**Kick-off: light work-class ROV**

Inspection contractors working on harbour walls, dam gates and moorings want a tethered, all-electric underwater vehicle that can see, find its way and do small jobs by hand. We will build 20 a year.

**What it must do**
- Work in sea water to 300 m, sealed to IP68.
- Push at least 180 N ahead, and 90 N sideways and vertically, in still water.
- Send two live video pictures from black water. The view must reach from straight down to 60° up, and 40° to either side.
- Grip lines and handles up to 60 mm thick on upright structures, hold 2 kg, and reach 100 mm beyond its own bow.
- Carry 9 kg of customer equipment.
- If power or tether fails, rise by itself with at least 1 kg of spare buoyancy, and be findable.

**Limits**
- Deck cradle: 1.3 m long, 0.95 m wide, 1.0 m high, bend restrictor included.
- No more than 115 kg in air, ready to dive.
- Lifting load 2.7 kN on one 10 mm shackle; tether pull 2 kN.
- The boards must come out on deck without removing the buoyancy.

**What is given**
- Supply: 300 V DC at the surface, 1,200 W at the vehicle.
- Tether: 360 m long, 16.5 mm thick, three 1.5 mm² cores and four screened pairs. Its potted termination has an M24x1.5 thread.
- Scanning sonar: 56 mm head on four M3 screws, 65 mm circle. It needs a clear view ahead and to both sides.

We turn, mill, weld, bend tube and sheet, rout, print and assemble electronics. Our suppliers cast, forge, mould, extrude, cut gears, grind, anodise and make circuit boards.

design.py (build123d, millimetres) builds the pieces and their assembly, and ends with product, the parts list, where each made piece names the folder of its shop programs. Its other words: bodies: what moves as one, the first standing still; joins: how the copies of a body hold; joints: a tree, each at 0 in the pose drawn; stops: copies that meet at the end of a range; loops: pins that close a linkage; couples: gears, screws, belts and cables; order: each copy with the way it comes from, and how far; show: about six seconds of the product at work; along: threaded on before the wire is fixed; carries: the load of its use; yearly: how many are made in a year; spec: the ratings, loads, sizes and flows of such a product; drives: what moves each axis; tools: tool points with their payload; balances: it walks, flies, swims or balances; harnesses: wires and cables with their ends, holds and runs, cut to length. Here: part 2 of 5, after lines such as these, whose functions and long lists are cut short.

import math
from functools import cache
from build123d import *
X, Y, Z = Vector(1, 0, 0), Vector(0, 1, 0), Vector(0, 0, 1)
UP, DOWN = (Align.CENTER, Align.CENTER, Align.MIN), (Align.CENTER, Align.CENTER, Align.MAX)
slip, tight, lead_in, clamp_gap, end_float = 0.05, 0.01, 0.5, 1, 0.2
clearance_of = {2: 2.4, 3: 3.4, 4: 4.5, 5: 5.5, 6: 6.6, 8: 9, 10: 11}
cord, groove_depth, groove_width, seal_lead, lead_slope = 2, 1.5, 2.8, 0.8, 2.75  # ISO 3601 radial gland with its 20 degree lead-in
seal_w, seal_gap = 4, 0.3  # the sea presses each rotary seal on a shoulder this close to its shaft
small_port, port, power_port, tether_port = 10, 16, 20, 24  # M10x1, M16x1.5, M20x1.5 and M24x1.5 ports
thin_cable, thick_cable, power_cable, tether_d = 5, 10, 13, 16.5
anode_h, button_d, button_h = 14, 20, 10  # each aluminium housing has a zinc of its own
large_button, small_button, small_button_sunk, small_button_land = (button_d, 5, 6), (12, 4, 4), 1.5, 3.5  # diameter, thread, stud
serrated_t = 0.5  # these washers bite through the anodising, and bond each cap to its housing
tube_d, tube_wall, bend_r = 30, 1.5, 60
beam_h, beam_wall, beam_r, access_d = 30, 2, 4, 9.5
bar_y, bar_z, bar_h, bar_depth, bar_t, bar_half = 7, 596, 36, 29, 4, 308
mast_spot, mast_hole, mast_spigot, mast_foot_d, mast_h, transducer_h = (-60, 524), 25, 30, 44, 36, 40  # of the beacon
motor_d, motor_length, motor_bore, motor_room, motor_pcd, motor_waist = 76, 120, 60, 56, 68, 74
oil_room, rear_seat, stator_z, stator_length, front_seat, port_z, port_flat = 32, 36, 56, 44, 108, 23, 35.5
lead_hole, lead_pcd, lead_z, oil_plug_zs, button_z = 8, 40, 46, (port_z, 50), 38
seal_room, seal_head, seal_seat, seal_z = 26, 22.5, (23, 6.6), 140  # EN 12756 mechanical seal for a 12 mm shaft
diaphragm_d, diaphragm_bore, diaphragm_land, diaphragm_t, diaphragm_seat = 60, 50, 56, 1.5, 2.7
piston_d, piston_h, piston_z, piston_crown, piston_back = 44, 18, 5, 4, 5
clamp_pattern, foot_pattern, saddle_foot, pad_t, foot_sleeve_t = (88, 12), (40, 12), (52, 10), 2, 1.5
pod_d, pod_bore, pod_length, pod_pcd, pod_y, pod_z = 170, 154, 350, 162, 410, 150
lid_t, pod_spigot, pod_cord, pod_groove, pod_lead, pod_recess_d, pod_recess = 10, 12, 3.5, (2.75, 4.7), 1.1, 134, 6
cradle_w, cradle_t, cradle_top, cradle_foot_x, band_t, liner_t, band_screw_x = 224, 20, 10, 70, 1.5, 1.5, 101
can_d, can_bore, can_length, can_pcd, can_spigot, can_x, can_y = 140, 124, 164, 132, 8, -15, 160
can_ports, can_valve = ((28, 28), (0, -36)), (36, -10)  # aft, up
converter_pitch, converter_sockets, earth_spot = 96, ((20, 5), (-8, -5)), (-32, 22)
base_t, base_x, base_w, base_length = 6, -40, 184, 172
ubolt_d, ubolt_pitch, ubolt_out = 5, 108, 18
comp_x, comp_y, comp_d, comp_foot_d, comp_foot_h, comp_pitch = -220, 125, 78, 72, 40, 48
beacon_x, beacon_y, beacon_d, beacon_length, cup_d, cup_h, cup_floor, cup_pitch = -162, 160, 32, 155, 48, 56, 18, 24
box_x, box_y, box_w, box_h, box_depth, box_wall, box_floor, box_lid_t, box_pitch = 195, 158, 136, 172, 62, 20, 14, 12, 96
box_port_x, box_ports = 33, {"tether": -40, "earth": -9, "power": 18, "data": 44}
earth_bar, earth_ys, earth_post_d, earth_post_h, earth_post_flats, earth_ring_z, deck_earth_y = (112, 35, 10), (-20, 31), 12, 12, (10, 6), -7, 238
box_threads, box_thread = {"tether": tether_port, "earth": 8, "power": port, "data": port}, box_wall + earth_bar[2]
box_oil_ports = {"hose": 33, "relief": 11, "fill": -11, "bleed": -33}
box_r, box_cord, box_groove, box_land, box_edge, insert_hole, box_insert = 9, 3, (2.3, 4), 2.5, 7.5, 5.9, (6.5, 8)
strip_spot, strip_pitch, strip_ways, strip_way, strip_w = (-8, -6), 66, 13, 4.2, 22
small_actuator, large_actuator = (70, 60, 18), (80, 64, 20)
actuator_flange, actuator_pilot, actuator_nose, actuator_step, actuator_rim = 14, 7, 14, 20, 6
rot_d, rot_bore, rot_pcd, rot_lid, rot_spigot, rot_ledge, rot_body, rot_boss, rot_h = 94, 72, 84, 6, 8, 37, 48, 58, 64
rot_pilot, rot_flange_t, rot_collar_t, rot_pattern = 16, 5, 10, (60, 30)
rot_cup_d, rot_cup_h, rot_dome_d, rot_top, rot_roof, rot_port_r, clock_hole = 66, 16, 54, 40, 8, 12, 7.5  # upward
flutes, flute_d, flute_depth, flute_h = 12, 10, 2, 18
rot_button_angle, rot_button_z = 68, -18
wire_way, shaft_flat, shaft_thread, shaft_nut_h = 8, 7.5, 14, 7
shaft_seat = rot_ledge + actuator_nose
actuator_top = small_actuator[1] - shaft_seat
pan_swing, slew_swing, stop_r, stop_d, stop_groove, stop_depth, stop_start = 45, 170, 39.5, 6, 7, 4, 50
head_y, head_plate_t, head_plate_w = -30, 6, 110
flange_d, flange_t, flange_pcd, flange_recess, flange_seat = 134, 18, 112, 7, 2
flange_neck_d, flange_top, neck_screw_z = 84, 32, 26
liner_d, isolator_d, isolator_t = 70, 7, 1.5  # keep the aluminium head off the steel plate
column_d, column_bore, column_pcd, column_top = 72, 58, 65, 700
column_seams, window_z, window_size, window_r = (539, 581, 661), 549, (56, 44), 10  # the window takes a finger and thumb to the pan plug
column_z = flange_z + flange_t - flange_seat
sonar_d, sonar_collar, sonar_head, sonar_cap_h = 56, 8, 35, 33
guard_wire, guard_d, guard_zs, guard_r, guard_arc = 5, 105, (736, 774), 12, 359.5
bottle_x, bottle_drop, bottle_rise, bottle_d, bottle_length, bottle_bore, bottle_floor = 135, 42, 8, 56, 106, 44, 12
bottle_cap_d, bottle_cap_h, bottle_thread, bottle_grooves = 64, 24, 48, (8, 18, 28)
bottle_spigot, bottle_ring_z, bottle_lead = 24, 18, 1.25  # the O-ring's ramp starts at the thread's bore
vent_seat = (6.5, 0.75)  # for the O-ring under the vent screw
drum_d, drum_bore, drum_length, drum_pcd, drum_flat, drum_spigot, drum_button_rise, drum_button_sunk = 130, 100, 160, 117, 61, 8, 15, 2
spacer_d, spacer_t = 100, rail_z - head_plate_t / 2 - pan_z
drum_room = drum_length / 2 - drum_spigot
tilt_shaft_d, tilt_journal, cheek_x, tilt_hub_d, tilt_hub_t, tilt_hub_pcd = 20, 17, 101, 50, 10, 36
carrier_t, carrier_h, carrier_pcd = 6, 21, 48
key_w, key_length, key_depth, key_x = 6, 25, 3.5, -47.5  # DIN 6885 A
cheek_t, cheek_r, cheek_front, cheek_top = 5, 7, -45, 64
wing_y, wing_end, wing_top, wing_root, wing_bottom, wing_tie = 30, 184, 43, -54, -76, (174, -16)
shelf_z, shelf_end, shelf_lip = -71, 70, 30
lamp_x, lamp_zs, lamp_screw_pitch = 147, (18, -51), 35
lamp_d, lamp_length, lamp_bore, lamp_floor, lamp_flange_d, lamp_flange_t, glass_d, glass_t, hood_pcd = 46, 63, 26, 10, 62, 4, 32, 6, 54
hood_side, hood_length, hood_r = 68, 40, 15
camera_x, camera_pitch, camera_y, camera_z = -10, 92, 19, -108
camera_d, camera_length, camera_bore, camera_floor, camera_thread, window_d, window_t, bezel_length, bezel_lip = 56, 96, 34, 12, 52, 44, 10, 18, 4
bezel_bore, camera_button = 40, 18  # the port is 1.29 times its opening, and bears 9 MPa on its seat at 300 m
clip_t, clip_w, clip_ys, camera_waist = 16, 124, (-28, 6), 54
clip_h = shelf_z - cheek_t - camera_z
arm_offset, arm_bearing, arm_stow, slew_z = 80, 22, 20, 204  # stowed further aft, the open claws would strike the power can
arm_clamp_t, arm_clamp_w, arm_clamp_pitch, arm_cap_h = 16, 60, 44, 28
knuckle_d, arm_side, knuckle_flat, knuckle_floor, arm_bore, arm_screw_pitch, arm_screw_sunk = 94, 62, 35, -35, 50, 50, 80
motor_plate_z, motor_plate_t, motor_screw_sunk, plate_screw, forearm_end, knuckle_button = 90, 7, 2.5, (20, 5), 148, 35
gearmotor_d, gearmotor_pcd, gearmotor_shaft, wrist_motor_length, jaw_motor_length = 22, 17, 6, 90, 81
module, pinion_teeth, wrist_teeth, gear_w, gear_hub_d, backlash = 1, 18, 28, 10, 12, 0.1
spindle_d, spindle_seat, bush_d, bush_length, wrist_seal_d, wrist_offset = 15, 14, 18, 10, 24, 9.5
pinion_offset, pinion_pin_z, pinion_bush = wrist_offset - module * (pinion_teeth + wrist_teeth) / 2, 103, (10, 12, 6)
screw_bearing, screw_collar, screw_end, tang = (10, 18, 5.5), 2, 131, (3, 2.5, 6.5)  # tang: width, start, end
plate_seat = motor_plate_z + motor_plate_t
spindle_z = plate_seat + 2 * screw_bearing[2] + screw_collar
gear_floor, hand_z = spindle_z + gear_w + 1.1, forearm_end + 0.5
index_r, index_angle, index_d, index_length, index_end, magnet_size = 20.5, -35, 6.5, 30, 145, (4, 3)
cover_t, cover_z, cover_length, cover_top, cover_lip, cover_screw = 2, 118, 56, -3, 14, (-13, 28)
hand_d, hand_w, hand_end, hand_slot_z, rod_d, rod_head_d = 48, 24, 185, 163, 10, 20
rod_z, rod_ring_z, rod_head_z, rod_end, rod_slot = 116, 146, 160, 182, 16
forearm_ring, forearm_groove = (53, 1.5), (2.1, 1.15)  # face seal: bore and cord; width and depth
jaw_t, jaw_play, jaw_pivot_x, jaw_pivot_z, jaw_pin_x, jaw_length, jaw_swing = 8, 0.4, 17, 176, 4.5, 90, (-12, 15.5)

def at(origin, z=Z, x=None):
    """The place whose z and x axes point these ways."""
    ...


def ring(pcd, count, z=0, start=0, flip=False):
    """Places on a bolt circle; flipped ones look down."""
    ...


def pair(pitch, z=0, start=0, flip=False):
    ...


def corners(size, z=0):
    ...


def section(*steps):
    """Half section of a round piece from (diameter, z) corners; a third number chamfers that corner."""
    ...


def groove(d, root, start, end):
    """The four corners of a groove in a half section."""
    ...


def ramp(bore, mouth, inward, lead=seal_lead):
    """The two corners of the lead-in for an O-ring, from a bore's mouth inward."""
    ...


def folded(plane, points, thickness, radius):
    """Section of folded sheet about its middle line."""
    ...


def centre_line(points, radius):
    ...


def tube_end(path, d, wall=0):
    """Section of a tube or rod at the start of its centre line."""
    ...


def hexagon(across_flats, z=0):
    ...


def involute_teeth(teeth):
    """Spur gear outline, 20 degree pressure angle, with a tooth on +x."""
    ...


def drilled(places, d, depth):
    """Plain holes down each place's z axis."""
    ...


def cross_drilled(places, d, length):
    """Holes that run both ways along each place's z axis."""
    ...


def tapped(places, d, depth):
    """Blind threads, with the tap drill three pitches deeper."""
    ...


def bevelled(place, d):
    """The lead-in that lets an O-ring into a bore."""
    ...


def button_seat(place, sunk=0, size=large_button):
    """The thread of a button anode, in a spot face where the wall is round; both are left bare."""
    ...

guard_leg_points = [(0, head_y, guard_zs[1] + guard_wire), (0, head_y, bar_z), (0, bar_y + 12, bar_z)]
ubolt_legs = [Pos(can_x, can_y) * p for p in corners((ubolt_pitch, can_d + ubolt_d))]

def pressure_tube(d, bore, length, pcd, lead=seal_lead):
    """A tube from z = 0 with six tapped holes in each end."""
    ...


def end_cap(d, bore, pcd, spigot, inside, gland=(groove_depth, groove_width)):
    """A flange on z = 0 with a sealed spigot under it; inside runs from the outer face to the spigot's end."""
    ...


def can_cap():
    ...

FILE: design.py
def make_can_port_cap():
    with BuildPart() as part:
        add(can_cap())
        for place, d in zip((*can_ports, can_valve), (port, power_port, small_port)):
            cross_drilled([Pos(place)], d, 4 * lid_t)
        tapped([at((*earth_spot, -can_spigot), -Z)], 4, 9)
    return part.part


def make_can_plate():
    with BuildPart() as part:
        with BuildSketch():
            RectangleRounded(base_w, base_length, 4)
        extrude(amount=base_t)
        cross_drilled([Pos(-base_x, -can_y) * p for p in ubolt_legs], 6, 4 * base_t)
    return part.part


ubolt_r, ubolt_leg = (can_d + ubolt_d) / 2, can_d / 2 + ubolt_out


def make_u_bolt():
    with BuildLine() as line:
        Line((ubolt_r, -ubolt_leg), (ubolt_r, 0))
        CenterArc((0, 0), ubolt_r, 0, 180)
        Line((-ubolt_r, 0), (-ubolt_r, -ubolt_leg))
    with BuildPart() as part:
        sweep(tube_end(line.wire(), ubolt_d), line.wire())
    return part.part


def foot_blank():
    return round_part((0, 0), (comp_foot_d, 0, 2), (comp_foot_d, comp_foot_h, 2), (0, comp_foot_h))


def make_compensator_foot():
    with BuildPart() as part:
        add(foot_blank())
        tapped([Pos(0, 0, comp_foot_h)], 10, 22)
        tapped(pair(comp_pitch, flip=True), 5, 13)
    return part.part


def make_beacon_cup():
    bore = beacon_d + 0.2
    with BuildPart() as part:
        revolve(section((0, 0), (cup_d, 0, lead_in), (cup_d, cup_h, 5), (bore, cup_h, 1), (bore, cup_floor), (0, cup_floor)), Axis.Z)
        tapped(pair(cup_pitch, flip=True), 5, 13)
        drilled([at((0, cup_d / 2, cup_h - 16), Y)], 4, cup_d / 4)
    return part.part


box_lid_holes = [p for p in GridLocations(box_w / 2 - box_edge, (box_h - 2 * box_edge) / 3, 3, 4) if abs(p.position.X) > 1 or abs(p.position.Y) > box_h / 4]
box_mouths = {**{name: at((box_w / 2, y, box_port_x), X) for name, y in box_ports.items()}, **{name: at((x, box_h / 2, box_port_x), Y, X) for name, x in box_oil_ports.items()}}
box_bores = {name: earth_post_d if name == "earth" else d + 0.3 for name, d in box_threads.items()}


def box_room(wider=0):
    """Width, height and corner radius of the box's room, or of a line round it."""
    return box_w + 2 * (wider - box_wall), box_h + 2 * (wider - box_wall), box_r + wider


def make_junction_box():
    """Its floor lies on z = 0, x points aft and y up. Oil is pumped in at the coupling until the bleed port runs clear, then on until the compensator is full."""
    with BuildPart() as part:
        with BuildSketch():
            RectangleRounded(box_w, box_h, 7)
        extrude(amount=box_depth)
        with BuildSketch(Plane.XY.offset(box_floor)):
            RectangleRounded(*box_room())
        extrude(amount=box_depth, mode=Mode.SUBTRACT)
        with BuildSketch(Plane.XY.offset(box_depth - box_groove[0])):
            RectangleRounded(*box_room(box_land + box_groove[1]))
            RectangleRounded(*box_room(box_land), mode=Mode.SUBTRACT)
        extrude(amount=box_depth, mode=Mode.SUBTRACT)
        drilled([Pos(0, 0, box_depth) * p for p in box_lid_holes], insert_hole, 11)
        tapped([Pos(strip_spot) * p for p in pair(strip_pitch, box_floor)], 4, 9.2)
        tapped([at((0, -box_h / 2, box_depth / 2), -Y, X) * p for p in pair(box_pitch)], 5, 13)
        for name, mouth in box_mouths.items():
            drilled([mouth], box_bores.get(name, small_port), box_wall + box_r)
        bevelled(box_mouths["earth"], earth_post_d)
    return part.part


earth_bar_seats = [at((y, earth_bar[1] / 2, -earth_bar[2] / 2), Y) for y in earth_ys]


def make_earth_bar():
    """Lies inside the box's aft wall as the nut of the tether connector, both glands and the earth post, and so earths their shells; each earth core has a screw in its edge."""
    with BuildPart() as part:
        Box(*earth_bar, align=DOWN)
        for name, d in box_threads.items():
            drilled([Pos(box_ports[name], 0)], d, earth_bar[2])
        tapped(earth_bar_seats, 4, 9)
    return part.part


def earth_post_blank():
    fit, stud, end, neck = earth_post_d - slip, box_threads["earth"], -box_thread, -box_wall - 2.5
    return round_part((0, end), (stud, end, 0.8), (stud, neck), (stud - 2, neck), (stud - 2, -box_wall), (fit, -box_wall),
                      *groove(fit, earth_post_d - 2 * groove_depth, earth_ring_z - groove_width / 2, earth_ring_z + groove_width / 2), (fit, earth_post_h, lead_in), (0, earth_post_h))


def make_earth_post():
    """Brings the protective earth out through the box's wall; its shoulder seats on the earth bar, not on the plastic."""
    across_flats, height = earth_post_flats
    with BuildPart() as part:
        add(earth_post_blank())
        with Locations((0, 0, earth_post_h)), GridLocations(0, across_flats + earth_post_d, 1, 2):
            Box(earth_post_d, earth_post_d, height, align=DOWN, mode=Mode.SUBTRACT)
        tapped([Pos(0, 0, earth_post_h)], 4, 9)
    return part.part


def make_box_lid():
    with BuildPart() as part:
        with BuildSketch():
            RectangleRounded(box_w, box_h, 7)
        extrude(amount=box_lid_t)
        cross_drilled(box_lid_holes, clearance_of[4], 4 * box_lid_t)
    return part.part


# Rotator of pan and slew

rotator_ports = dict(zip(("socket", "valve"), pair(2 * rot_port_r, rot_top, 90)))
stop_seats = [Rot(0, 0, stop_start + angle) * Pos(stop_r, 0) for angle in (pan_swing, slew_swing - pan_swing, 0)]  # two pins for pan, one for slew
flute_seats = ring(rot_d + flute_d - 2 * flute_depth, flutes, flute_h - rot_body)
rotator_button = Rot(0, 0, rot_button_angle) * at((rot_d / 2, 0, rot_button_z), X)


def rotator_blank():
    floor, seat, pilot = -shaft_seat - 1, -rot_ledge - actuator_pilot - 0.2, small_actuator[0] - actuator_step
    return round_part(*ramp(rot_bore, -rot_lid, -1)[::-1], (rot_d, -rot_lid, lead_in), (rot_d, -rot_body, 1), (48, -rot_body), (48, -rot_boss, lead_in), (32, -rot_boss, lead_in), (32, seal_w - rot_boss),
                      (25 + seal_gap, seal_w - rot_boss), (25 + seal_gap, floor), (37, floor), (37, seat), (pilot, seat), (pilot, -rot_ledge, lead_in), (rot_bore, -rot_ledge))


def make_rotator_body():
    """The collar's pins run in the groove under it, and stop at its ends."""
    play = math.degrees((stop_groove - stop_d) / 2 / stop_r)
    with BuildPart() as part:
        add(rotator_blank())
        with BuildSketch(Plane.XY.offset(-rot_body)):
            with BuildLine(mode=Mode.PRIVATE) as line:
                CenterArc((0, 0), stop_r, stop_start + play, slew_swing - 2 * play)
            SlotArc(line.wire(), stop_groove)
        extrude(amount=stop_depth, dir=Z, mode=Mode.SUBTRACT)
        drilled(flute_seats, flute_d, flute_h)
        tapped(ring(rot_pcd, 4, -rot_lid), 5, 11)
        tapped(pair(rot_pcd, -rot_lid, 45), 4, 9)
        tapped(ring(small_actuator[0] - actuator_rim, 6, -rot_ledge), 3, 7)
        button_seat(rotator_button, small_button_sunk, small_button)
    return part.part


def make_rotator_lid():
    """Its cup centres the rotator in its mount, and the heads of its own two screws clock it there."""
    fit, middle, end = rot_bore - slip, -rot_lid - rot_spigot / 2, -rot_lid - rot_spigot
    with BuildPart() as part:
        revolve(section((0, rot_top), (rot_dome_d, rot_top, 2), (rot_dome_d, rot_cup_h), (rot_cup_d, rot_cup_h, 1), (rot_cup_d, 0), (rot_d, 0, lead_in), (rot_d, -rot_lid, lead_in), (fit, -rot_lid),
                        *groove(fit, rot_bore - 2 * groove_depth, middle + groove_width / 2, middle - groove_width / 2), (fit, end, lead_in),
                        (rot_cup_d - 6, end, lead_in), (rot_cup_d - 6, rot_cup_h - 4), (rot_dome_d - 8, rot_cup_h - 4, lead_in), (rot_dome_d - 8, rot_top - rot_roof), (0, rot_top - rot_roof)), Axis.Z)
        drilled(ring(rot_pcd, 4), clearance_of[5], rot_lid)
        drilled(pair(rot_pcd, 0, 45), clearance_of[4], rot_lid)
        drilled(rotator_ports.values(), small_port, rot_roof)
    return part.part


shaft_top = actuator_top + shaft_nut_h + 1


def rotator_shaft_blank():
    flange, end, seat, neck = rot_flange_t - rot_h, -rot_h - 6, small_actuator[2] - slip, actuator_top - 3
    return round_part((wire_way, shaft_top, 1), (shaft_thread, shaft_top, 0.7), (shaft_thread, neck), (seat, neck, lead_in), (seat, -shaft_seat), (25 - slip, -shaft_seat, 1),
                      (25 - slip, flange), (rot_d, flange), (rot_d, -rot_h, lead_in), (rot_pilot - slip, -rot_h),
                      *groove(rot_pilot - slip, rot_pilot - 2 * groove_depth, -rot_h - 1.5, -rot_h - 1.5 - groove_width), (rot_pilot - slip, end, lead_in), (wire_way, end, 1))


def make_rotator_shaft():
    """Hollow, for the wires of the next joint; a flat takes the actuator's torque."""
    with BuildPart() as part:
        add(rotator_shaft_blank())
        with Locations((shaft_flat, 0, -shaft_seat)):
            Box(4, 14, small_actuator[1], align=(Align.MIN, Align.CENTER, Align.MIN), mode=Mode.SUBTRACT)
        drilled(corners(rot_pattern, rot_flange_t - rot_h), clearance_of[4], rot_flange_t)
    return part.part


def make_rotator_collar():
    """Turns with the shaft, carries the stop pins and keeps line out of the seal."""
    with BuildPart() as part:
        revolve(section((50, 0), (rot_d, 0), (rot_d, rot_collar_t, lead_in), (50, rot_collar_t, lead_in)), Axis.Z)
        with Locations(*corners(rot_pattern, rot_collar_t)):
            CounterBoreHole(clearance_of[4] / 2, 4, rot_collar_t / 2)
        cross_drilled(stop_seats, stop_d, 2 * rot_collar_t)
    return part.part


def rotator_mount(top):
    """The holes by which a rotator hangs under a face at z = 0."""
    drilled(ring(rot_pcd, 4, top), clearance_of[5], top)
    drilled(pair(rot_pcd, top, 45), clock_hole, top)


def make_pan_insulator():
    bore, top = rot_cup_d + 0.2, spacer_t + head_plate_t
    with BuildPart() as part:
        revolve(section((bore, 0, lead_in), (spacer_d, 0, 2), (spacer_d, spacer_t), (liner_d, spacer_t), (liner_d, top, 1), (bore, top)), Axis.Z)
        rotator_mount(spacer_t)
    return part.part


# Column, sonar guard and instrument pods

def make_column_flange():
    seat, floor, recess = column_d + 0.2, flange_t - flange_seat, rot_d + 4
    with BuildPart() as part:
        revolve(section((recess, 0), (flange_d, 0, lead_in), (flange_d, flange_t, 2), (flange_neck_d, flange_t, 4), (flange_neck_d, flange_top, 1), (seat, flange_top, lead_in), (seat, floor),
                        (column_bore, floor), (column_bore, flange_recess, 1), (recess, flange_recess)), Axis.Z)
        drilled(ring(flange_pcd, 4, flange_t, 45), clearance_of[5], flange_t)
        drilled(ring(column_pcd, 4, floor, 45), clearance_of[3], floor)
        drilled([at((0, -flange_neck_d / 2, neck_screw_z), -Y)], 4, flange_neck_d / 4)
    return part.part


def make_column():
    length = column_top - column_z
    seams = [corner for z in column_seams for corner in groove(column_d, column_d - 2, z - column_z - 1.5, z - column_z + 1.5)]
    with BuildPart() as part:
        revolve(section((column_bore, 0, lead_in), (column_d, 0, lead_in), *seams, (column_d, length, lead_in), (column_bore, length, lead_in)), Axis.Z)
        tapped(ring(column_pcd, 4, length, 45) + ring(column_pcd, 4, 0, 45, flip=True), 3, 9)
        with BuildSketch(Plane((0, 0, window_z - column_z), x_dir=Z, z_dir=Y)):
            RectangleRounded(*window_size, window_r)
        extrude(amount=column_d, mode=Mode.SUBTRACT)
    return part.part


def make_guard_ring():
    with BuildPart() as part:
        with BuildSketch(Plane.XZ):
            with Locations((guard_d / 2, 0)):
                Circle(guard_wire / 2)
        revolve(axis=Axis.Z, revolution_arc=guard_arc)
    return part.part


def make_guard_leg():
    """Fends off lines; a hard knock bends it, and it is changed with four nuts."""
    path = centre_line(guard_leg_points, guard_r)
    with BuildPart() as part:
        sweep(tube_end(path, guard_wire), path)
    return part.part


bottle_button = at((0, bottle_d / 2, bottle_floor - small_button_land), Y)


def make_instrument_pod():
    thread_end, bore_z = bottle_length - 10, bottle_length - 14
    grooves = [corner for z in bottle_grooves for corner in groove(bottle_d, bottle_d - 2, z, z + 4)]
    with BuildPart() as part:
        revolve(section((small_port, 0), (bottle_d, 0, 2), *grooves, (bottle_d, bottle_length), (bottle_thread, bottle_length), (bottle_thread, thread_end), (bottle_thread + 0.6, thread_end),
                        (bottle_thread + 0.6, bore_z), *ramp(bottle_bore, bore_z, -1, bottle_lead), (bottle_bore, bottle_floor), (small_port, bottle_floor)), Axis.Z)
        tapped(pair(lamp_screw_pitch, flip=True), 4, 8.2)
        button_seat(bottle_button, small_button_sunk, small_button)
    return part.part


def make_instrument_cap():
    fit = bottle_bore - slip
    with BuildPart() as part:
        revolve(section((4, bottle_cap_h), (12, bottle_cap_h), (bottle_cap_d, bottle_cap_h - 3), (bottle_cap_d, 0, 1), (bottle_thread - 2.4, 0), (bottle_thread - 2.4, -3),
                        (bottle_thread, -3), (bottle_thread, -11, 1), (fit, -11), *groove(fit, bottle_bore - 2 * groove_depth, -bottle_ring_z, -bottle_ring_z - groove_width), (fit, -bottle_spigot, lead_in),
                        (34, -bottle_spigot), (34, bottle_cap_h - 10), (4, bottle_cap_h - 10)), Axis.Z)
        fillet(part.edges().filter_by(GeomType.CIRCLE).group_by(Axis.Z)[-2], 4)
        drilled([Pos(0, 0, bottle_cap_h)], *vent_seat)
    return part.part


# Tilt drum

drum_button = Rot(0, 0, 90 - drum_button_rise) * at((drum_d / 2, 0, drum_length / 2), X, Z)


def make_drum():
    """Its top, flatted for the pan shaft, lies on +x."""
    top = at((drum_flat, 0, drum_length / 2), X, Z)
    with BuildPart() as part:
        add(pressure_tube(drum_d, drum_bore, drum_length, drum_pcd))
        with Locations(top):
            Box(rot_d + 2, drum_d, 10, align=UP, mode=Mode.SUBTRACT)
        drilled([top], rot_pilot, drum_d / 4)
        bevelled(top, rot_pilot)
        tapped([top * p for p in corners(rot_pattern)], 4, 7.2)
        button_seat(drum_button, drum_button_sunk)
    return part.part


carrier_screws = ring(carrier_pcd, 6, -drum_spigot, flip=True)


def make_drum_cap():
    """Its H7 seat slides over the 6903 bearing on the tilt shaft."""
    seat_end = 7 - drum_spigot
    with BuildPart() as part:
        add(end_cap(drum_d, drum_bore, drum_pcd, drum_spigot, [(25, lid_t, lead_in), (25, lid_t - seal_w), (tilt_journal + seal_gap, lid_t - seal_w), (tilt_journal + seal_gap, seat_end + 1),
                                                               (25, seat_end + 1), (25, seat_end), (30, seat_end), (30, -drum_spigot, lead_in)]))
        tapped(carrier_screws, 4, 8)
    return part.part


hub_pin_x, tilt_actuator_x = cheek_x - tilt_hub_t / 2, carrier_h - drum_room


def tilt_shaft_blank():
    """It runs in the actuator at one end and in a ball bearing at the other."""
    shoulder, seat_end, collar = drum_room - end_float / 2, drum_room + 7, tilt_actuator_x + large_actuator[1] - actuator_nose
    body, journal = tilt_shaft_d - slip, tilt_journal - slip
    return round_part((0, -cheek_x), (journal, -cheek_x, 1), (journal, -shoulder), (body, -shoulder, lead_in), (body, collar), (body + 4, collar), (body + 4, collar + 5, lead_in), (body, collar + 5),
                      (body, shoulder, 0.3), (tilt_journal + tight, shoulder), (tilt_journal + tight, seat_end), (journal, seat_end + 1), (journal, cheek_x, 1), (0, cheek_x))


key_seat = at((tilt_shaft_d / 2 - key_depth, 0, key_x), X, Z)


def make_tilt_shaft():
    with BuildPart() as part:
        add(tilt_shaft_blank())
        with BuildSketch(Plane(key_seat)):
            SlotOverall(key_length, key_w)
        extrude(amount=key_w, mode=Mode.SUBTRACT)
        cross_drilled([at((0, 0, z), X) for z in (-hub_pin_x, hub_pin_x)], 4, 2 * tilt_shaft_d)
    return part.part


def make_tilt_hub():
    with BuildPart() as part:
        revolve(section((tilt_journal, 0, lead_in), (tilt_hub_d, 0, lead_in), (tilt_hub_d, tilt_hub_t, lead_in), (tilt_journal, tilt_hub_t)), Axis.Z)
        drilled(ring(tilt_hub_pcd, 4, tilt_hub_t, 45), 6, tilt_hub_t)
        cross_drilled([at((0, 0, tilt_hub_t / 2), X)], 4, 2 * tilt_hub_d)
    return part.part


def make_tilt_carrier():
    """Centred in the starboard cap's bearing seat; its rim takes the actuator's flange."""
    d, bore = large_actuator[0], tilt_shaft_d + 2
    with BuildPart() as part:
        revolve(section((bore, -5), (30 - slip, -5, lead_in), (30 - slip, 0), (d, 0, lead_in), (d, carrier_h, lead_in), (d - actuator_step, carrier_h, lead_in),
                        (d - actuator_step, carrier_t), (bore, carrier_t, lead_in)), Axis.Z)
        drilled(ring(carrier_pcd, 6, carrier_t), clearance_of[4], carrier_t)
        tapped(ring(d - actuator_rim, 6, carrier_h), 3, 7)
    return part.part


# Yoke, lamps and cameras

wing_seats = [at((lamp_x, wing_y, z), -Y, X) for z in lamp_zs]
cheek_rear, cheek_bottom = wing_y - cheek_r, shelf_z + cheek_r


def make_lamp_cheek():
    """The port cheek, with a wing for two lamps."""
    with BuildPart() as part:
        with BuildSketch(Plane.YZ.offset(cheek_x)) as face:
            Polygon((cheek_front, cheek_bottom), (cheek_rear, cheek_bottom), (cheek_rear, cheek_top), (cheek_front, cheek_top), align=None)
            fillet(face.vertices().group_by(Axis.Y)[-1].sort_by(Axis.X)[0], 45)
        extrude(amount=cheek_t)
        middle = [(cheek_x + cheek_t / 2, 0), (cheek_x + cheek_t / 2, wing_y + cheek_t / 2), (lamp_x, wing_y + cheek_t / 2)]
        extrude(folded(Plane.XY.offset(wing_root), middle, cheek_t, cheek_r), wing_top - wing_root, dir=Z)
        with BuildSketch(Plane.XZ.offset(-wing_y - cheek_t)):
            with Locations((wing_end, wing_top)):
                RectangleRounded(wing_end - lamp_x + lamp_d / 2 + 2, wing_top - wing_bottom, 12, align=Align.MAX)
        extrude(amount=cheek_t)
        drilled([at((cheek_x, 0, 0), -X, Z) * p for p in ring(tilt_hub_pcd, 4, 0, 45)], clearance_of[6], cheek_t)
        drilled(wing_seats, port + 7, cheek_t)
        drilled([seat * p for seat in wing_seats for p in pair(lamp_screw_pitch)], clearance_of[4], cheek_t)
        drilled([at((wing_tie[0], wing_y, wing_tie[1]), -Y, Z) * p for p in pair(14)], 6, cheek_t)
    return part.part


def make_camera_cheek():
    """The starboard cheek, which goes on under the drum as the camera shelf."""
    side, shelf, lip = -cheek_x - cheek_t / 2, shelf_z - cheek_t / 2, shelf_end + cheek_t / 2
    with BuildPart() as part:
        add(make_lamp_cheek())
        mirror(about=Plane.YZ, mode=Mode.REPLACE)
        middle = [(side, wing_root), (side, shelf), (lip, shelf), (lip, shelf_z - shelf_lip)]
        extrude(folded(Plane.XZ.offset(-cheek_rear), middle, cheek_t, cheek_r), cheek_rear - cheek_front, dir=-Y)
        drilled([Pos(camera_x, y, shelf_z) for y in clip_ys], clearance_of[5], cheek_t)
    return part.part


def make_camera_saddle():
    """Half of a clamp that grips both cameras with one bolt."""
    with BuildPart() as part:
        with BuildSketch():
            with Locations((0, clip_h)):
                Rectangle(clip_w, clip_h - clamp_gap / 2, align=(Align.CENTER, Align.MAX))
            with GridLocations(camera_pitch, 0, 2, 1):
                Circle(camera_waist / 2, mode=Mode.SUBTRACT)
        extrude(amount=clip_t / 2, both=True)
        drilled([at((0, clip_h, 0), Y)], clearance_of[5], clip_h)
    return part.part


def window_seat(d, thickness, mouth):
    """Corners of a window's seat with its O-ring groove, from the mouth inward."""
    middle = mouth - thickness / 2
    return (d, mouth, 0.3), *groove(d, d + 2 * groove_depth, middle + groove_width / 2, middle - groove_width / 2), (d, mouth - thickness)


bezel_z = camera_length + bezel_lip - bezel_length


def make_camera_housing():
    shoulder, half = bezel_z - 0.5, clip_t / 2 + 0.2
    waists = [corner for y in clip_ys[::-1] for corner in groove(camera_d, camera_waist, camera_y - y - half, camera_y - y + half)]
    with BuildPart() as part:
        revolve(section((small_port, 0), (camera_d, 0, 2), *waists, (camera_d, shoulder), (camera_thread - 1.6, shoulder), (camera_thread - 1.6, shoulder + 3), (camera_thread, shoulder + 3),
                        (camera_thread, camera_length, 0.7), *window_seat(window_d, window_t, camera_length), (camera_bore, camera_length - window_t, 0.3),
                        (camera_bore, camera_floor), (small_port, camera_floor)), Axis.Z)
        button_seat(at((0, -camera_button, 0), -Z))
    return part.part


def make_camera_bezel():
    lip = bezel_length - bezel_lip
    with BuildPart() as part:
        revolve(section((camera_thread, 0), (camera_d + 2, 0, lead_in), (camera_d + 2, bezel_length, 1), (bezel_bore, bezel_length, 3), (bezel_bore, lip),
                        (camera_thread + 0.4, lip), (camera_thread + 0.4, lip - 3), (camera_thread, lip - 3)), Axis.Z)
    return part.part


def make_camera_port():
    with BuildPart() as part:
        revolve(section((0, 0), (window_d - 0.1, 0, lead_in), (window_d - 0.1, window_t), (0, window_t)), Axis.Z)
    return part.part


lamp_button = at((0, -lamp_d / 2, lamp_floor - small_button_land), -Y)


def make_lamp_body():
    neck = lamp_length - lamp_flange_t
    with BuildPart() as part:
        revolve(section((port, 0), (lamp_d, 0, 1), (lamp_d, neck), (lamp_flange_d, neck, lead_in), (lamp_flange_d, lamp_length), *window_seat(glass_d, glass_t, lamp_length),
                        (lamp_bore, lamp_length - glass_t), (lamp_bore, lamp_floor), (port, lamp_floor)), Axis.Z)
        drilled(ring(hood_pcd, 3, lamp_length, 90), clearance_of[3], lamp_flange_t)
        tapped(pair(lamp_screw_pitch, flip=True), 4, 9)
        button_seat(lamp_button, small_button_sunk, small_button)
    return part.part


def make_lamp_hood():
    """A round bowl in a square rim; it also holds the glass in."""
    with BuildPart() as part:
        for z, side, r in ((0, lamp_flange_d + 2, lamp_flange_d / 2), (hood_length / 2, hood_side - 1, hood_r + 4), (hood_length, hood_side, hood_r)):
            with BuildSketch(Plane.XY.offset(z)):
                RectangleRounded(side, side, r)
        loft()
        for z, d in ((0, lamp_bore), (hood_length / 2, 48), (hood_length, hood_side - 6)):
            with BuildSketch(Plane.XY.offset(z)):
                Circle(d / 2)
        loft(mode=Mode.SUBTRACT)
        drilled(ring(hood_pcd, 3, 0, 90, flip=True), 2.3, 11)
    return part.part


# Tool arm

arm_clamp_screws = [at((0, arm_offset, arm_clamp_t / 2), Y, X) * p for p in pair(arm_clamp_pitch)]


def make_arm_clamp():
    with BuildPart() as part:
        with BuildSketch() as face:
            Circle(spacer_d / 2)
            Rectangle(arm_clamp_w, arm_offset - clamp_gap / 2, align=(Align.CENTER, Align.MIN))
            fillet([v for v in face.vertices() if 1 < v.Y < rot_d / 2], 10)
            Circle(rot_cup_d / 2 + 0.1, mode=Mode.SUBTRACT)
            with Locations((0, arm_offset)):
                Circle(tube_d / 2, mode=Mode.SUBTRACT)
        extrude(amount=arm_clamp_t)
        with Locations(Rot(0, 0, arm_turn)):
            rotator_mount(arm_clamp_t)
        tapped([p * Pos(0, 0, -clamp_gap / 2) for p in arm_clamp_screws], 6, 14)
    return part.part


def make_arm_clamp_cap():
    with BuildPart() as part:
        with BuildSketch() as face:
            with Locations((0, arm_offset + arm_cap_h)):
                Rectangle(arm_clamp_w, arm_cap_h - clamp_gap / 2, align=(Align.CENTER, Align.MAX))
            fillet(face.vertices().group_by(Axis.Y)[-1], 2)
            with Locations((0, arm_offset)):
                Circle(tube_d / 2, mode=Mode.SUBTRACT)
        extrude(amount=arm_clamp_t)
        cross_drilled(arm_clamp_screws, clearance_of[6], 2 * arm_cap_h)
    return part.part


arm_turn = 90 - arm_stow + arm_bearing


def knuckle_blank():
    return round_part((0, 0), (knuckle_d, 0, 1), (knuckle_d, -arm_side, 1), (0, -arm_side))


def make_knuckle():
    """Hangs under the slew shaft; the arm leaves it along +y."""
    face = at((0, knuckle_flat, -arm_side / 2), Y, Z)
    with BuildPart() as part:
        add(knuckle_blank())
        split(bisect_by=Plane(face), keep=Keep.BOTTOM)
        drilled([face], arm_bore, knuckle_flat - knuckle_floor)
        drilled([Pos(0, 0)], rot_pilot, arm_side / 2)
        bevelled(Pos(0, 0), rot_pilot)
        tapped([face * p for p in corners((arm_screw_pitch, arm_screw_pitch))], 4, 9)
        tapped(corners(rot_pattern), 4, 8)
        button_seat(at((knuckle_button, 0, -arm_side), -Z))
    return part.part


gear_axes = [Pos(0, wrist_offset), Pos(0, pinion_offset)]
plate_screws = [Pos(side * plate_screw[0], plate_screw[1]) for side in (-1, 1)]
index_spot = Rot(0, 0, index_angle) * Pos(index_r, 0)
cover_screws = [at((cover_screw[0], -arm_side / 2, cover_z), -Y, Z) * p for p in pair(cover_screw[1])]


def gear_room(teeth):
    return module * (teeth + 2) + 0.8


def make_forearm():
    """Holds both gearmotors side by side, the wrist's bushes and its seal; x is up."""
    with BuildPart() as part:
        with BuildSketch(Plane.XY.offset(knuckle_flat)):
            RectangleRounded(arm_side, arm_side, 6)
        extrude(amount=forearm_end - knuckle_flat)
        Cylinder(arm_bore / 2, plate_seat, align=UP, mode=Mode.SUBTRACT)
        for axis, teeth in zip(gear_axes, (wrist_teeth, pinion_teeth)):
            drilled([axis * Pos(0, 0, gear_floor)], gear_room(teeth), gear_floor)
        with BuildSketch(Plane.XY.offset(knuckle_flat)):
            Circle(forearm_ring[0] / 2 + forearm_groove[0])
            Circle(forearm_ring[0] / 2, mode=Mode.SUBTRACT)
        extrude(amount=forearm_groove[1], mode=Mode.SUBTRACT)
        drilled([Pos(0, wrist_offset, forearm_end)], bush_d, forearm_end - gear_floor)
        drilled([Pos(0, wrist_offset, forearm_end)], wrist_seal_d, seal_w + 1)
        drilled([at((0, pinion_offset, gear_floor), -Z)], pinion_bush[1], pinion_bush[2] + 4)
        drilled([gear_axes[0] * index_spot * Pos(0, 0, index_end)], index_d + 0.1, index_end)
        drilled(corners((arm_screw_pitch, arm_screw_pitch), forearm_end), 8, arm_screw_sunk)
        drilled(corners((arm_screw_pitch, arm_screw_pitch), forearm_end), clearance_of[4], forearm_end)
        tapped([p * at((0, 0, plate_seat), -Z) for p in plate_screws], 4, 10)
        tapped(cover_screws, 4, 7)
    return part.part


def make_forearm_cover():
    """Takes the knocks on the forearm's lower front edge."""
    side = -(arm_side + cover_t) / 2
    with BuildPart() as part:
        extrude(folded(Plane.XY.offset(cover_z), [(cover_top, side), (side, side), (side, -cover_lip)], cover_t, 6), cover_length / 2, both=True)
        cross_drilled(cover_screws, clearance_of[4], 2 * cover_t)
    return part.part


def motor_plate_blank():
    return round_part((0, 0), (arm_bore - slip, 0), (arm_bore - slip, motor_plate_t, lead_in), (0, motor_plate_t))


def make_motor_plate():
    with BuildPart() as part:
        add(motor_plate_blank())
        cross_drilled(gear_axes, 10, 2 * motor_plate_t)
        with Locations(*(axis * p for axis in gear_axes for p in ring(gearmotor_pcd, 4, motor_plate_t, 45))):
            CounterBoreHole(clearance_of[2] / 2, 2, motor_screw_sunk)
        cross_drilled([*plate_screws, gear_axes[0] * index_spot], clearance_of[4], 2 * motor_plate_t)
    return part.part


def pinion_blank(tip):
    start, journal, end = plate_seat + 1, pinion_bush[0] - slip, gear_floor + pinion_bush[2]
    return round_part((gearmotor_shaft, start, 0.3), (gear_hub_d, start, lead_in), (gear_hub_d, spindle_z), (tip, spindle_z), (tip, spindle_z + gear_w), (journal, spindle_z + gear_w),
                      (journal, end, lead_in), (gearmotor_shaft, end))


def make_wrist_pinion():
    """Pinned to the motor's shaft; its journal takes three quarters of the tooth force off the gearhead."""
    with BuildPart() as part:
        add(pinion_blank(gear_hub_d + 2))
        extrude(Pos(0, 0, spindle_z) * involute_teeth(pinion_teeth), gear_w, dir=Z)
        drilled([Pos(0, 0, spindle_z + gear_w)], gearmotor_shaft, gear_w)
        cross_drilled([at((0, 0, pinion_pin_z), X)], 2, 2 * gear_hub_d)
    return part.part


def make_wrist_gear():
    with BuildPart() as part:
        extrude(involute_teeth(wrist_teeth), gear_w, dir=Z)
        Hole(spindle_seat / 2)
    return part.part


def jaw_screw_blank():
    start, journal, collar = motor_plate_z + tang[1], screw_bearing[0] - slip, plate_seat + screw_bearing[2]
    return round_part((0, start), (journal, start, lead_in), (journal, collar), (screw_bearing[1] - 1, collar), (screw_bearing[1] - 1, collar + screw_collar), (journal, collar + screw_collar),
                      (journal, spindle_z - 0.5, lead_in), (6, spindle_z - 0.5), (6, screw_end, 0.7), (0, screw_end))


def make_jaw_screw():
    """Its collar pulls on the spindle's end through one thrust bearing, so the grip stays within the hand; the sea's push goes through both to the plate."""
    with BuildPart() as part:
        add(jaw_screw_blank())
        with Locations((0, 0, motor_plate_z + tang[2] + 0.5)):
            Box(2 * rod_d, tang[0] + 0.1, rod_d, align=DOWN, mode=Mode.SUBTRACT)
    return part.part


jaw_pivots = [at((side * jaw_pivot_x, 0, jaw_pivot_z), -side * Y, side * X) for side in (1, -1)]
jaw_pins = [at((side * jaw_pin_x, 0, jaw_pivot_z), Y) for side in (1, -1)]


def hand_blank():
    """A 15 degree cone leads the spindle through the seal."""
    seat, journal, shoulder = spindle_seat + 0.04, spindle_d - slip, spindle_z + gear_w
    return round_part((rod_d, spindle_z), (seat, spindle_z, 0.3), (seat, shoulder), (journal, shoulder + 1.7), (journal, hand_z), (hand_d, hand_z, 1), (hand_d, hand_end, 1),
                      (rod_head_d + 0.4, hand_end), (rod_head_d + 0.4, rod_head_z - 5), (rod_d, rod_head_z - 5, seal_lead))


def make_hand():
    """Wrist spindle and jaw fork in one."""
    with BuildPart() as part:
        add(hand_blank())
        with Locations((0, 0, hand_slot_z)):
            Box(2 * hand_d, jaw_t + jaw_play, hand_d, align=UP, mode=Mode.SUBTRACT)
            with GridLocations(0, hand_w + hand_d, 1, 2):
                Box(2 * hand_d, hand_d, hand_d, align=UP, mode=Mode.SUBTRACT)
        cross_drilled(jaw_pivots, 5, hand_d)
        drilled([index_spot * at((0, 0, hand_z), -Z)], magnet_size[0] + 0.1, magnet_size[1] + 0.5)
    return part.part


def rod_blank():
    stem, ring_groove = rod_d - slip, (rod_ring_z - groove_width / 2, rod_ring_z + groove_width / 2)
    return round_part((0, rod_z), (stem, rod_z, lead_in), *groove(stem, rod_d - 2 * groove_depth, *ring_groove), (stem, rod_head_z),
                      (rod_head_d, rod_head_z, lead_in), (rod_head_d, rod_end, lead_in), (0, rod_end))


def make_push_rod():
    with BuildPart() as part:
        add(rod_blank())
        with Locations((0, 0, rod_end - rod_slot)):
            Box(2 * rod_head_d, jaw_t + jaw_play, rod_head_d, align=UP, mode=Mode.SUBTRACT)
        cross_drilled(jaw_pins, 4, 2 * rod_head_d)
        tapped([at((0, 0, rod_z), -Z)], 6, 20)
    return part.part

def make_jaw():
    """A claw about its pivot; the slotted tail points to -x, the tip to +y."""
    lever = jaw_pivot_x - jaw_pin_x
    with BuildPart() as part:
        with BuildSketch() as face:
            with BuildLine():
                Polyline((-3, 5.5), (-lever - 3, 5.5), (-lever - 3, -5.5), (4, -5.5))
                ThreePointArc((4, -5.5), (30, 45), (4, jaw_length))
                Polyline((4, jaw_length), (2, jaw_length), (0, jaw_length - 10))
                ThreePointArc((0, jaw_length - 10), (17, 44), (-3, 5.5))
            make_face()
            fillet(face.vertices().sort_by_distance((-3, 5.5))[0], 10)
            Circle(2.55, mode=Mode.SUBTRACT)
            SlotCenterPoint((-2 * lever, 0), (0.5 - lever, 0), 4.1, mode=Mode.SUBTRACT)
        extrude(amount=jaw_t / 2, both=True)
    return part.part


# Bought parts

def sleeve(bore, d, length):
    with BuildPart() as part:
        Cylinder(d / 2, length, align=UP)
        if bore:
            Hole(bore / 2)
    return part.part


def round_part(*steps):
    with BuildPart() as part:
        revolve(section(*steps), Axis.Z)
    return part.part


@cache
def cap_screw(d, length):
    head, key = {2: (3.8, 1.5), 3: (5.5, 2.5), 4: (7, 3), 5: (8.5, 4), 6: (10, 5)}[d]
    with BuildPart() as part:
        revolve(section((0, -length), (d, -length), (d, 0), (head, 0), (head, d, d / 10), (0, d)), Axis.Z)
        extrude(hexagon(key, d / 2), d, mode=Mode.SUBTRACT)
    return part.part


@cache
def button_screw(d, length):
    with BuildPart() as part:
        revolve(section((0, -length), (d, -length), (d, 0), (1.9 * d, 0), (1.7 * d, 0.22 * d), (0.9 * d, 0.55 * d), (0, 0.55 * d)), Axis.Z)
        extrude(hexagon(0.6 * d, 0.2 * d), d, mode=Mode.SUBTRACT)
    return part.part


def set_screw(d, length):
    return round_part((0, 0), (d, 0), (d, -length, d / 8), (0, -length))


@cache
def nut(d, across_flats, height, collar=0):
    with BuildPart() as part:
        extrude(hexagon(across_flats), height)
        Cylinder(0.45 * across_flats, height + collar, align=UP)
        Hole(d / 2)
    return part.part


def lock_nut(d):
    return nut(d, *{4: (7, 3.2, 1.8), 5: (8, 4.7, 1.5), 6: (10, 5.2, 1.8), 8: (13, 6.8, 2.4), 10: (16, 8.4, 3)}[d])


def grooved_pin(d, length):
    fit = d + 0.03
    return round_part((0, 0), (fit, 0, d / 10), (fit, length, d / 10), (0, length))


def o_ring(bore, thickness=cord):
    with BuildPart() as part:
        Torus((bore + thickness) / 2, thickness / 2)
    return part.part


def inner_ring(bore, d, width):
    return sleeve(bore, bore + 0.32 * (d - bore), width)


def outer_ring(bore, d, width):
    return sleeve(bore + 0.32 * (d - bore) + 0.1, d, width)


def thrust_race(play):
    return sleeve(screw_bearing[0] + play, screw_bearing[1], screw_bearing[2] / 2)


def lip_seal(bore, d, width):
    return round_part((bore + 1, 0), (d, 0), (d, width), (bore + 1, width), (bore - 0.3, width / 2))


def make_thruster_seal():
    """The turning head of the mechanical seal: its collar bears on the bearing's inner ring, its bellows grips the shaft, and its spring presses the carbon face on the seat."""
    back, grip = front_seat + 16, 11.7
    return round_part((grip, back), (16, back), (16, back + 1), (seal_head, back + 1, 1), (seal_head, seal_z - 2, 1), (18, seal_z - 2), (18, seal_z), (14, seal_z), (14, back + 7), (grip, back + 7))


def bonding_washer():
    return sleeve(4.3, 7, serrated_t)


def flanged_bush(bore, d, length, flange):
    return round_part((bore, -1), (flange, -1), (flange, 0), (d + 0.03, 0), (d + 0.03, length, 0.3), (bore, length))


def make_bolt_sleeve():
    end = 0.5 - head_plate_t
    return round_part((5.2, end), (isolator_d - 0.2, end), (isolator_d - 0.2, 0), (11, 0), (11, isolator_t), (5.2, isolator_t))


def make_foot_sleeve():
    shank, end = clearance_of[5] - 0.2, 0.2 - beam_wall
    return round_part((4.2, end), (shank, end), (shank, 0), (9, 0), (9, foot_sleeve_t), (4.2, foot_sleeve_t))


def penetrator(thread, cable, length=8):
    """Potted cable entry; its sealing face is z = 0."""
    # Glands, sockets and connectors come with an O-ring in that face
    with BuildPart() as part:
        revolve(section((0, -length), (thread, -length), (thread, 0), (thread + 1, 0), (thread + 1, 17, 1.5), (0, 17)), Axis.Z)
        extrude(hexagon(thread + 3), 5)
        Hole(cable / 2 + 0.1)
    return part.part


connector_thread, plug_end, plug_side, socket_mouth, valve_h, coupling_h = 12, 48, (22, 0, 30), 11, 16, 26


def small_socket(wall):
    """Bulkhead socket with an IEC 61076-2-104 M8 mouth, for a wall of this thickness."""
    with BuildPart() as part:
        revolve(section((0, -wall - 1), (small_port, -wall - 1), (small_port, 4), (8, 4), (8, socket_mouth, lead_in), (0, socket_mouth)), Axis.Z)
        extrude(hexagon(small_port + 3), 4)
    return part.part


def bulkhead_connector(thread, length=connector_thread):
    with BuildPart() as part:
        revolve(section((0, -length), (thread, -length), (thread, 22, 1), (0, 22)), Axis.Z)
        extrude(hexagon(thread + 3), 7)
    return part.part


def cable_plug(thread, cable):
    """Moulded plug in its locking sleeve."""
    return round_part((thread, 8), (thread + 6, 8, 1), (thread + 6, 34, 2), (cable + 5, 34), (cable + 3, plug_end), (0, plug_end), (0, 22), (thread, 22))


def make_angled_plug():
    """Its cable leaves along x, and so passes under the chin plate when the head looks down."""
    with BuildPart() as part:
        revolve(section((port, 8), (22, 8, 1), (22, 24, 2), (16, 24), (16, 36, 1), (0, 36), (0, 22), (port, 22)), Axis.Z)
        with Locations(at(plug_side, X)):
            Cylinder(4.5, plug_side[0], align=DOWN)
    return part.part


def port_fitting(height):
    """A valve or coupling for a small port; its sealing face is z = 0."""
    with BuildPart() as part:
        revolve(section((0, -8), (small_port, -8), (small_port, 0), (12, 0), (12, height, 1), (4, height), (4, height - 3), (0, height - 3)), Axis.Z)
        extrude(hexagon(small_port + 3), 5)
    return part.part


def make_oil_plug():
    with BuildPart() as part:
        revolve(section((0, -7), (small_port, -7), (small_port, 0), (14, 0), (14, 3, lead_in), (0, 3)), Axis.Z)
        extrude(hexagon(5, -2), 5, mode=Mode.SUBTRACT)
    return part.part


def make_depth_sensor():
    with BuildPart() as part:
        revolve(section((0, -connector_thread), (port, -connector_thread), (port, 14, 2), (3, 14), (3, 8), (0, 8)), Axis.Z)
        extrude(hexagon(port + 3), 7)
    return part.part


def make_stator():
    """Stack, end turns and the ring that carries the Hall sensors and the leads."""
    end = stator_z + stator_length
    return round_part((35, lead_z), (46, lead_z), (46, stator_z - 6), (54, stator_z - 6, 2), (54, stator_z), (motor_bore - slip, stator_z), (motor_bore - slip, end),
                      (54, end), (54, end + 6, 2), (36, end + 6, 2), (36, end), (34, end), (34, stator_z), (35, stator_z))


def make_diaphragm():
    """Its bead hooks over the housing's land, and its fold rolls between piston and nose."""
    skin, fold = 0.8, -7
    return round_part((0, piston_z + skin), (piston_d + 2 * skin, piston_z + skin, 1), (piston_d + 2 * skin, fold, 0.5), (diaphragm_bore - 2 * skin, fold, 0.5), (diaphragm_bore - 2 * skin, -diaphragm_t),
                      (diaphragm_land, -diaphragm_t), (diaphragm_land, 0), (diaphragm_d, 0), (diaphragm_d, -2 * diaphragm_t), (diaphragm_bore, -2 * diaphragm_t),
                      (diaphragm_bore, fold - skin, 1), (piston_d, fold - skin, 1), (piston_d, piston_z, 0.5), (0, piston_z))


def make_band_liner():
    with BuildPart() as part:
        revolve(section(*groove(pod_d, pod_d + 2 * liner_t, -cradle_t / 2, cradle_t / 2)), Axis.Z, 180)
    return part.part


def make_box_ring():
    with BuildSketch() as line:
        RectangleRounded(*box_room(box_land + box_groove[1] / 2))
    with BuildPart() as part:
        sweep(tube_end(line.wire(), box_cord), line.wire())
    return part.part


converter_length = 115
converter_end = can_spigot + converter_length - can_length


def make_converter():
    with BuildPart() as part:
        Cylinder(55, 4, align=UP)
        with BuildSketch():
            RectangleRounded(80, 92, 16)
        extrude(amount=converter_length)
        drilled(pair(converter_pitch, 4), clearance_of[4], 4)
    return part.part


comp_joint, comp_top, comp_outlet = 50, 96, 128


def make_compensator_body():
    return round_part((0, -20), (10, -20), (10, 0), (comp_d - 22, 0), (comp_d - 4, 22), (comp_d - 4, comp_joint), (0, comp_joint))


def make_compensator_head():
    with BuildPart() as part:
        revolve(section((0, comp_joint), (comp_d, comp_joint, 2), (comp_d, comp_top, 8), (22, comp_top), (22, comp_outlet + 9, 2), (0, comp_outlet + 9)), Axis.Z)
        with Locations(at((0, 0, comp_outlet), Y)):
            Cylinder(6, 22, align=UP)
    return part.part


def make_beacon():
    """Battery and electronics, with an M8 socket for the remote transducer."""
    top = beacon_length + socket_mouth
    return round_part((0, 0), (beacon_d, 0, 1), (beacon_d, beacon_length, 4), (8, beacon_length), (8, top, lead_in), (0, top))


def make_beacon_transducer():
    with BuildPart() as part:
        revolve(section((0, -connector_thread), (port, -connector_thread), (port, 0), (beacon_d, 0), (beacon_d, transducer_h), (0, transducer_h)), Axis.Z)
        fillet(part.edges().filter_by(GeomType.CIRCLE).sort_by(Axis.Z)[-1], 10)
    return part.part


def make_hose_elbow():
    with BuildPart() as part:
        Cylinder(small_port / 2, connector_thread, align=DOWN)
        extrude(hexagon(14), 18)
        with Locations(at((0, 0, 11), X)):
            Cylinder(5.5, 22, align=UP)
    return part.part


def make_terminal_strip():
    """Each way has a clamp on either side; the row runs along x."""
    with BuildPart() as part:
        Box(strip_pitch + 10, 14, 4, align=UP)
        Box(strip_pitch - 10, strip_w, 28, align=UP)
        with Locations((0, 0, 28)), GridLocations(strip_way, strip_w / 2, strip_ways, 2):
            Hole(1.6, 4)
        drilled(pair(strip_pitch, 4), clearance_of[4], 4)
    return part.part


def make_tether_grip():
    """Potted aramid termination, which passes the tether's pull to the frame."""
    return round_part((tether_d + 0.2, -22), (tether_port, -22), (tether_port, 0), (38, 0), (38, 8), (28, 8), (28, 40), (tether_d + 0.2, 40))


restrictor_end = 160


def make_bend_restrictor():
    return round_part((28, 8), (38, 8), (38, 40), (tether_d + 4, restrictor_end), (tether_d + 0.2, restrictor_end), (tether_d + 0.2, 40), (28, 40))


def make_anode():
    return round_part((6.6, 0), (40, 0), (34, anode_h), (6.6, anode_h))


def make_button_anode(size=large_button):
    d, stud, length = size
    with BuildPart() as part:
        revolve(section((0, -length), (stud, -length), (stud, 0), (d, 0), (d, button_h, 2), (0, button_h)), Axis.Z)
        extrude(hexagon(4, button_h - 4), 4, mode=Mode.SUBTRACT)
    return part.part


def actuator_case(d, length, bore):
    """Its flange stands on z = 0, and its output points down."""
    back, pilot, motor = length - actuator_nose, d - actuator_step - slip, d - 2 * actuator_rim
    with BuildPart() as part:
        revolve(section((bore + 8.4, back), (motor, back, 2), (motor, actuator_flange), (d, actuator_flange), (d, 0), (pilot, 0), (pilot, -actuator_pilot, lead_in),
                        (bore + 16.4, -actuator_pilot), (bore + 16.4, 0), (bore + 8.4, 0)), Axis.Z)
        drilled(ring(d - actuator_rim, 6, actuator_flange), clearance_of[3], actuator_flange)
    return part.part


def output_blank(_, length, bore):
    back = length - actuator_nose
    return round_part((bore, -actuator_nose), (bore + 16, -actuator_nose), (bore + 16, -0.2), (bore + 8, -0.2), (bore + 8, back), (bore, back))


def make_actuator_output():
    with BuildPart() as part:
        add(output_blank(*small_actuator))
        with Locations((shaft_flat + 1 + slip, 0, -actuator_nose)):
            Box(2, 12, small_actuator[1], align=UP)
    return part.part


def make_tilt_output():
    with BuildPart() as part:
        add(output_blank(*large_actuator))
        Box(tilt_shaft_d / 2 + 2.8, key_w, 3 * large_actuator[1], align=(Align.MIN, Align.CENTER, Align.CENTER), mode=Mode.SUBTRACT)
    return part.part


def make_tilt_key():
    with BuildPart() as part:
        with BuildSketch():
            SlotOverall(key_length, key_w)
        extrude(amount=key_w)
    return part.part


lead_x, lead_boss = gearmotor_d / 2 + 2.5, 8


def gearmotor_case(length):
    """Gearhead, motor and driver. Its face is z = 0, its shaft points to +z, and the leads leave a boss on top."""
    with BuildPart() as part:
        revolve(section((0, -length), (gearmotor_d, -length, 1), (gearmotor_d, 0), (10 - slip, 0), (10 - slip, 2), (6.1, 2), (6.1, -10), (0, -10)), Axis.Z)
        with Locations((gearmotor_d / 2, 0, -length)):
            Box(10, 9, lead_boss, align=UP)
        drilled(ring(gearmotor_pcd, 4, 0, 45), 2, 5)
    return part.part


def gearmotor_stub(length):
    return round_part((0, -10), (gearmotor_shaft - 0.02, -10), (gearmotor_shaft - 0.02, length, 0.3), (0, length))


def make_wrist_motor_shaft():
    with BuildPart() as part:
        add(gearmotor_stub(pinion_pin_z - motor_plate_z + 5))
        cross_drilled([at((0, 0, pinion_pin_z - motor_plate_z), X)], 2, 2 * gearmotor_shaft)
    return part.part


def make_jaw_motor_shaft():
    with BuildPart() as part:
        add(gearmotor_stub(tang[2]))
        with Locations((0, 0, tang[1])), GridLocations(0, tang[0] + gearmotor_shaft, 1, 2):
            Box(2 * gearmotor_shaft, gearmotor_shaft, tang[2], align=UP, mode=Mode.SUBTRACT)
    return part.part


sonar_lead = (34, 20)  # aft and up from the collar


def make_sonar_body():
    with BuildPart() as part:
        revolve(section((0, -80), (sonar_d + 1.6, -80, 2), (sonar_d + 1.6, 0), (column_d, 0), (column_d, sonar_collar, 0.5), (sonar_d, sonar_collar),
                        *groove(sonar_d, sonar_d + 3, sonar_head - 20, sonar_head - 14), *groove(sonar_d, sonar_d + 3, sonar_head - 8, sonar_head - 2), (sonar_d, sonar_head),
                        (6.1, sonar_head), (6.1, sonar_head - 15), (0, sonar_head - 15)), Axis.Z)
        with Locations(at((0, *sonar_lead), Y)):
            Cylinder(6, 10, align=DOWN)
        drilled(ring(column_pcd, 4, sonar_collar, 45), clearance_of[3], sonar_collar)
    return part.part


def make_sonar_cap():
    with BuildPart() as part:
        Cylinder(sonar_d / 2, sonar_cap_h, align=UP)
        fillet(part.edges().sort_by(Axis.Z)[-1], 8)
        offset(amount=-3, openings=part.faces().sort_by(Axis.Z)[0])
    return part.part


def make_sonar_transducer():
    with BuildPart() as part:
        with Locations((0, 0, 4)):
            Cylinder(3, 19, align=DOWN)
            Box(42, 10, 18, align=UP)
    return part.part


module_recess, module_skirt = 24, 28  # room for the slack of the leads


def make_lamp_insert():
    """Emitter, driver and faceted reflector; bedded in heat paste."""
    length = lamp_length - glass_t - lamp_floor - end_float
    with BuildPart() as part:
        revolve(section((22, 0), (lamp_bore - 0.1, 0), (lamp_bore - 0.1, length), (0, length), (0, module_recess), (22, module_recess)), Axis.Z)
        for z, r in ((length - 14, 4.5), (length, 11.5)):
            with BuildSketch(Plane.XY.offset(z)):
                RegularPolygon(r, 12)
        loft(mode=Mode.SUBTRACT)
    return part.part


def make_camera_module():
    length = camera_length - window_t - camera_floor - 1
    return round_part((0, module_recess), (module_skirt, module_recess), (module_skirt, 0), (camera_bore - 0.1, 0, 1), (camera_bore - 0.1, length), (28, length), (20, length - 5), (0, length - 3))


def make_sensor_module():
    return round_part((0, module_recess), (module_skirt, module_recess), (module_skirt, 0), (bottle_bore - 0.1, 0, 1), (bottle_bore - 0.1, 60, 2), (0, 60))


p_clip_t, p_clip_eye = 1.5, (19, 6.5)


def make_cable_clip():
    """P-clip; the cable runs along y."""
    with BuildPart() as part:
        with BuildSketch(Plane.XZ):
            with Locations((-6, 0)):
                Rectangle(p_clip_eye[0] + 6, p_clip_t, align=Align.MIN)
            with Locations(p_clip_eye):
                Circle(thick_cable / 2 + 1.2)
                Circle(thick_cable / 2, mode=Mode.SUBTRACT)
        extrude(amount=6, both=True)
        Hole(clearance_of[5] / 2)
    return part.part


strap_zs, strap_eye, strap_w = (321, 349), 19.5, 10
bar_strap_x, loom_y, loom_z, loom_r = 74, bar_y + bar_t + 8, bar_z - 10, 6.5


def make_cable_strap():
    """Rubber strap round an upright, with an eye on +x for the arm's cable."""
    with BuildPart() as part:
        with BuildSketch():
            Circle(tube_d / 2 + 2)
            with Locations((strap_eye, 0)):
                Circle(thin_cable / 2 + 2.5)
                Circle(thin_cable / 2, mode=Mode.SUBTRACT)
            Circle(tube_d / 2, mode=Mode.SUBTRACT)
        extrude(amount=strap_w / 2, both=True)
    return part.part
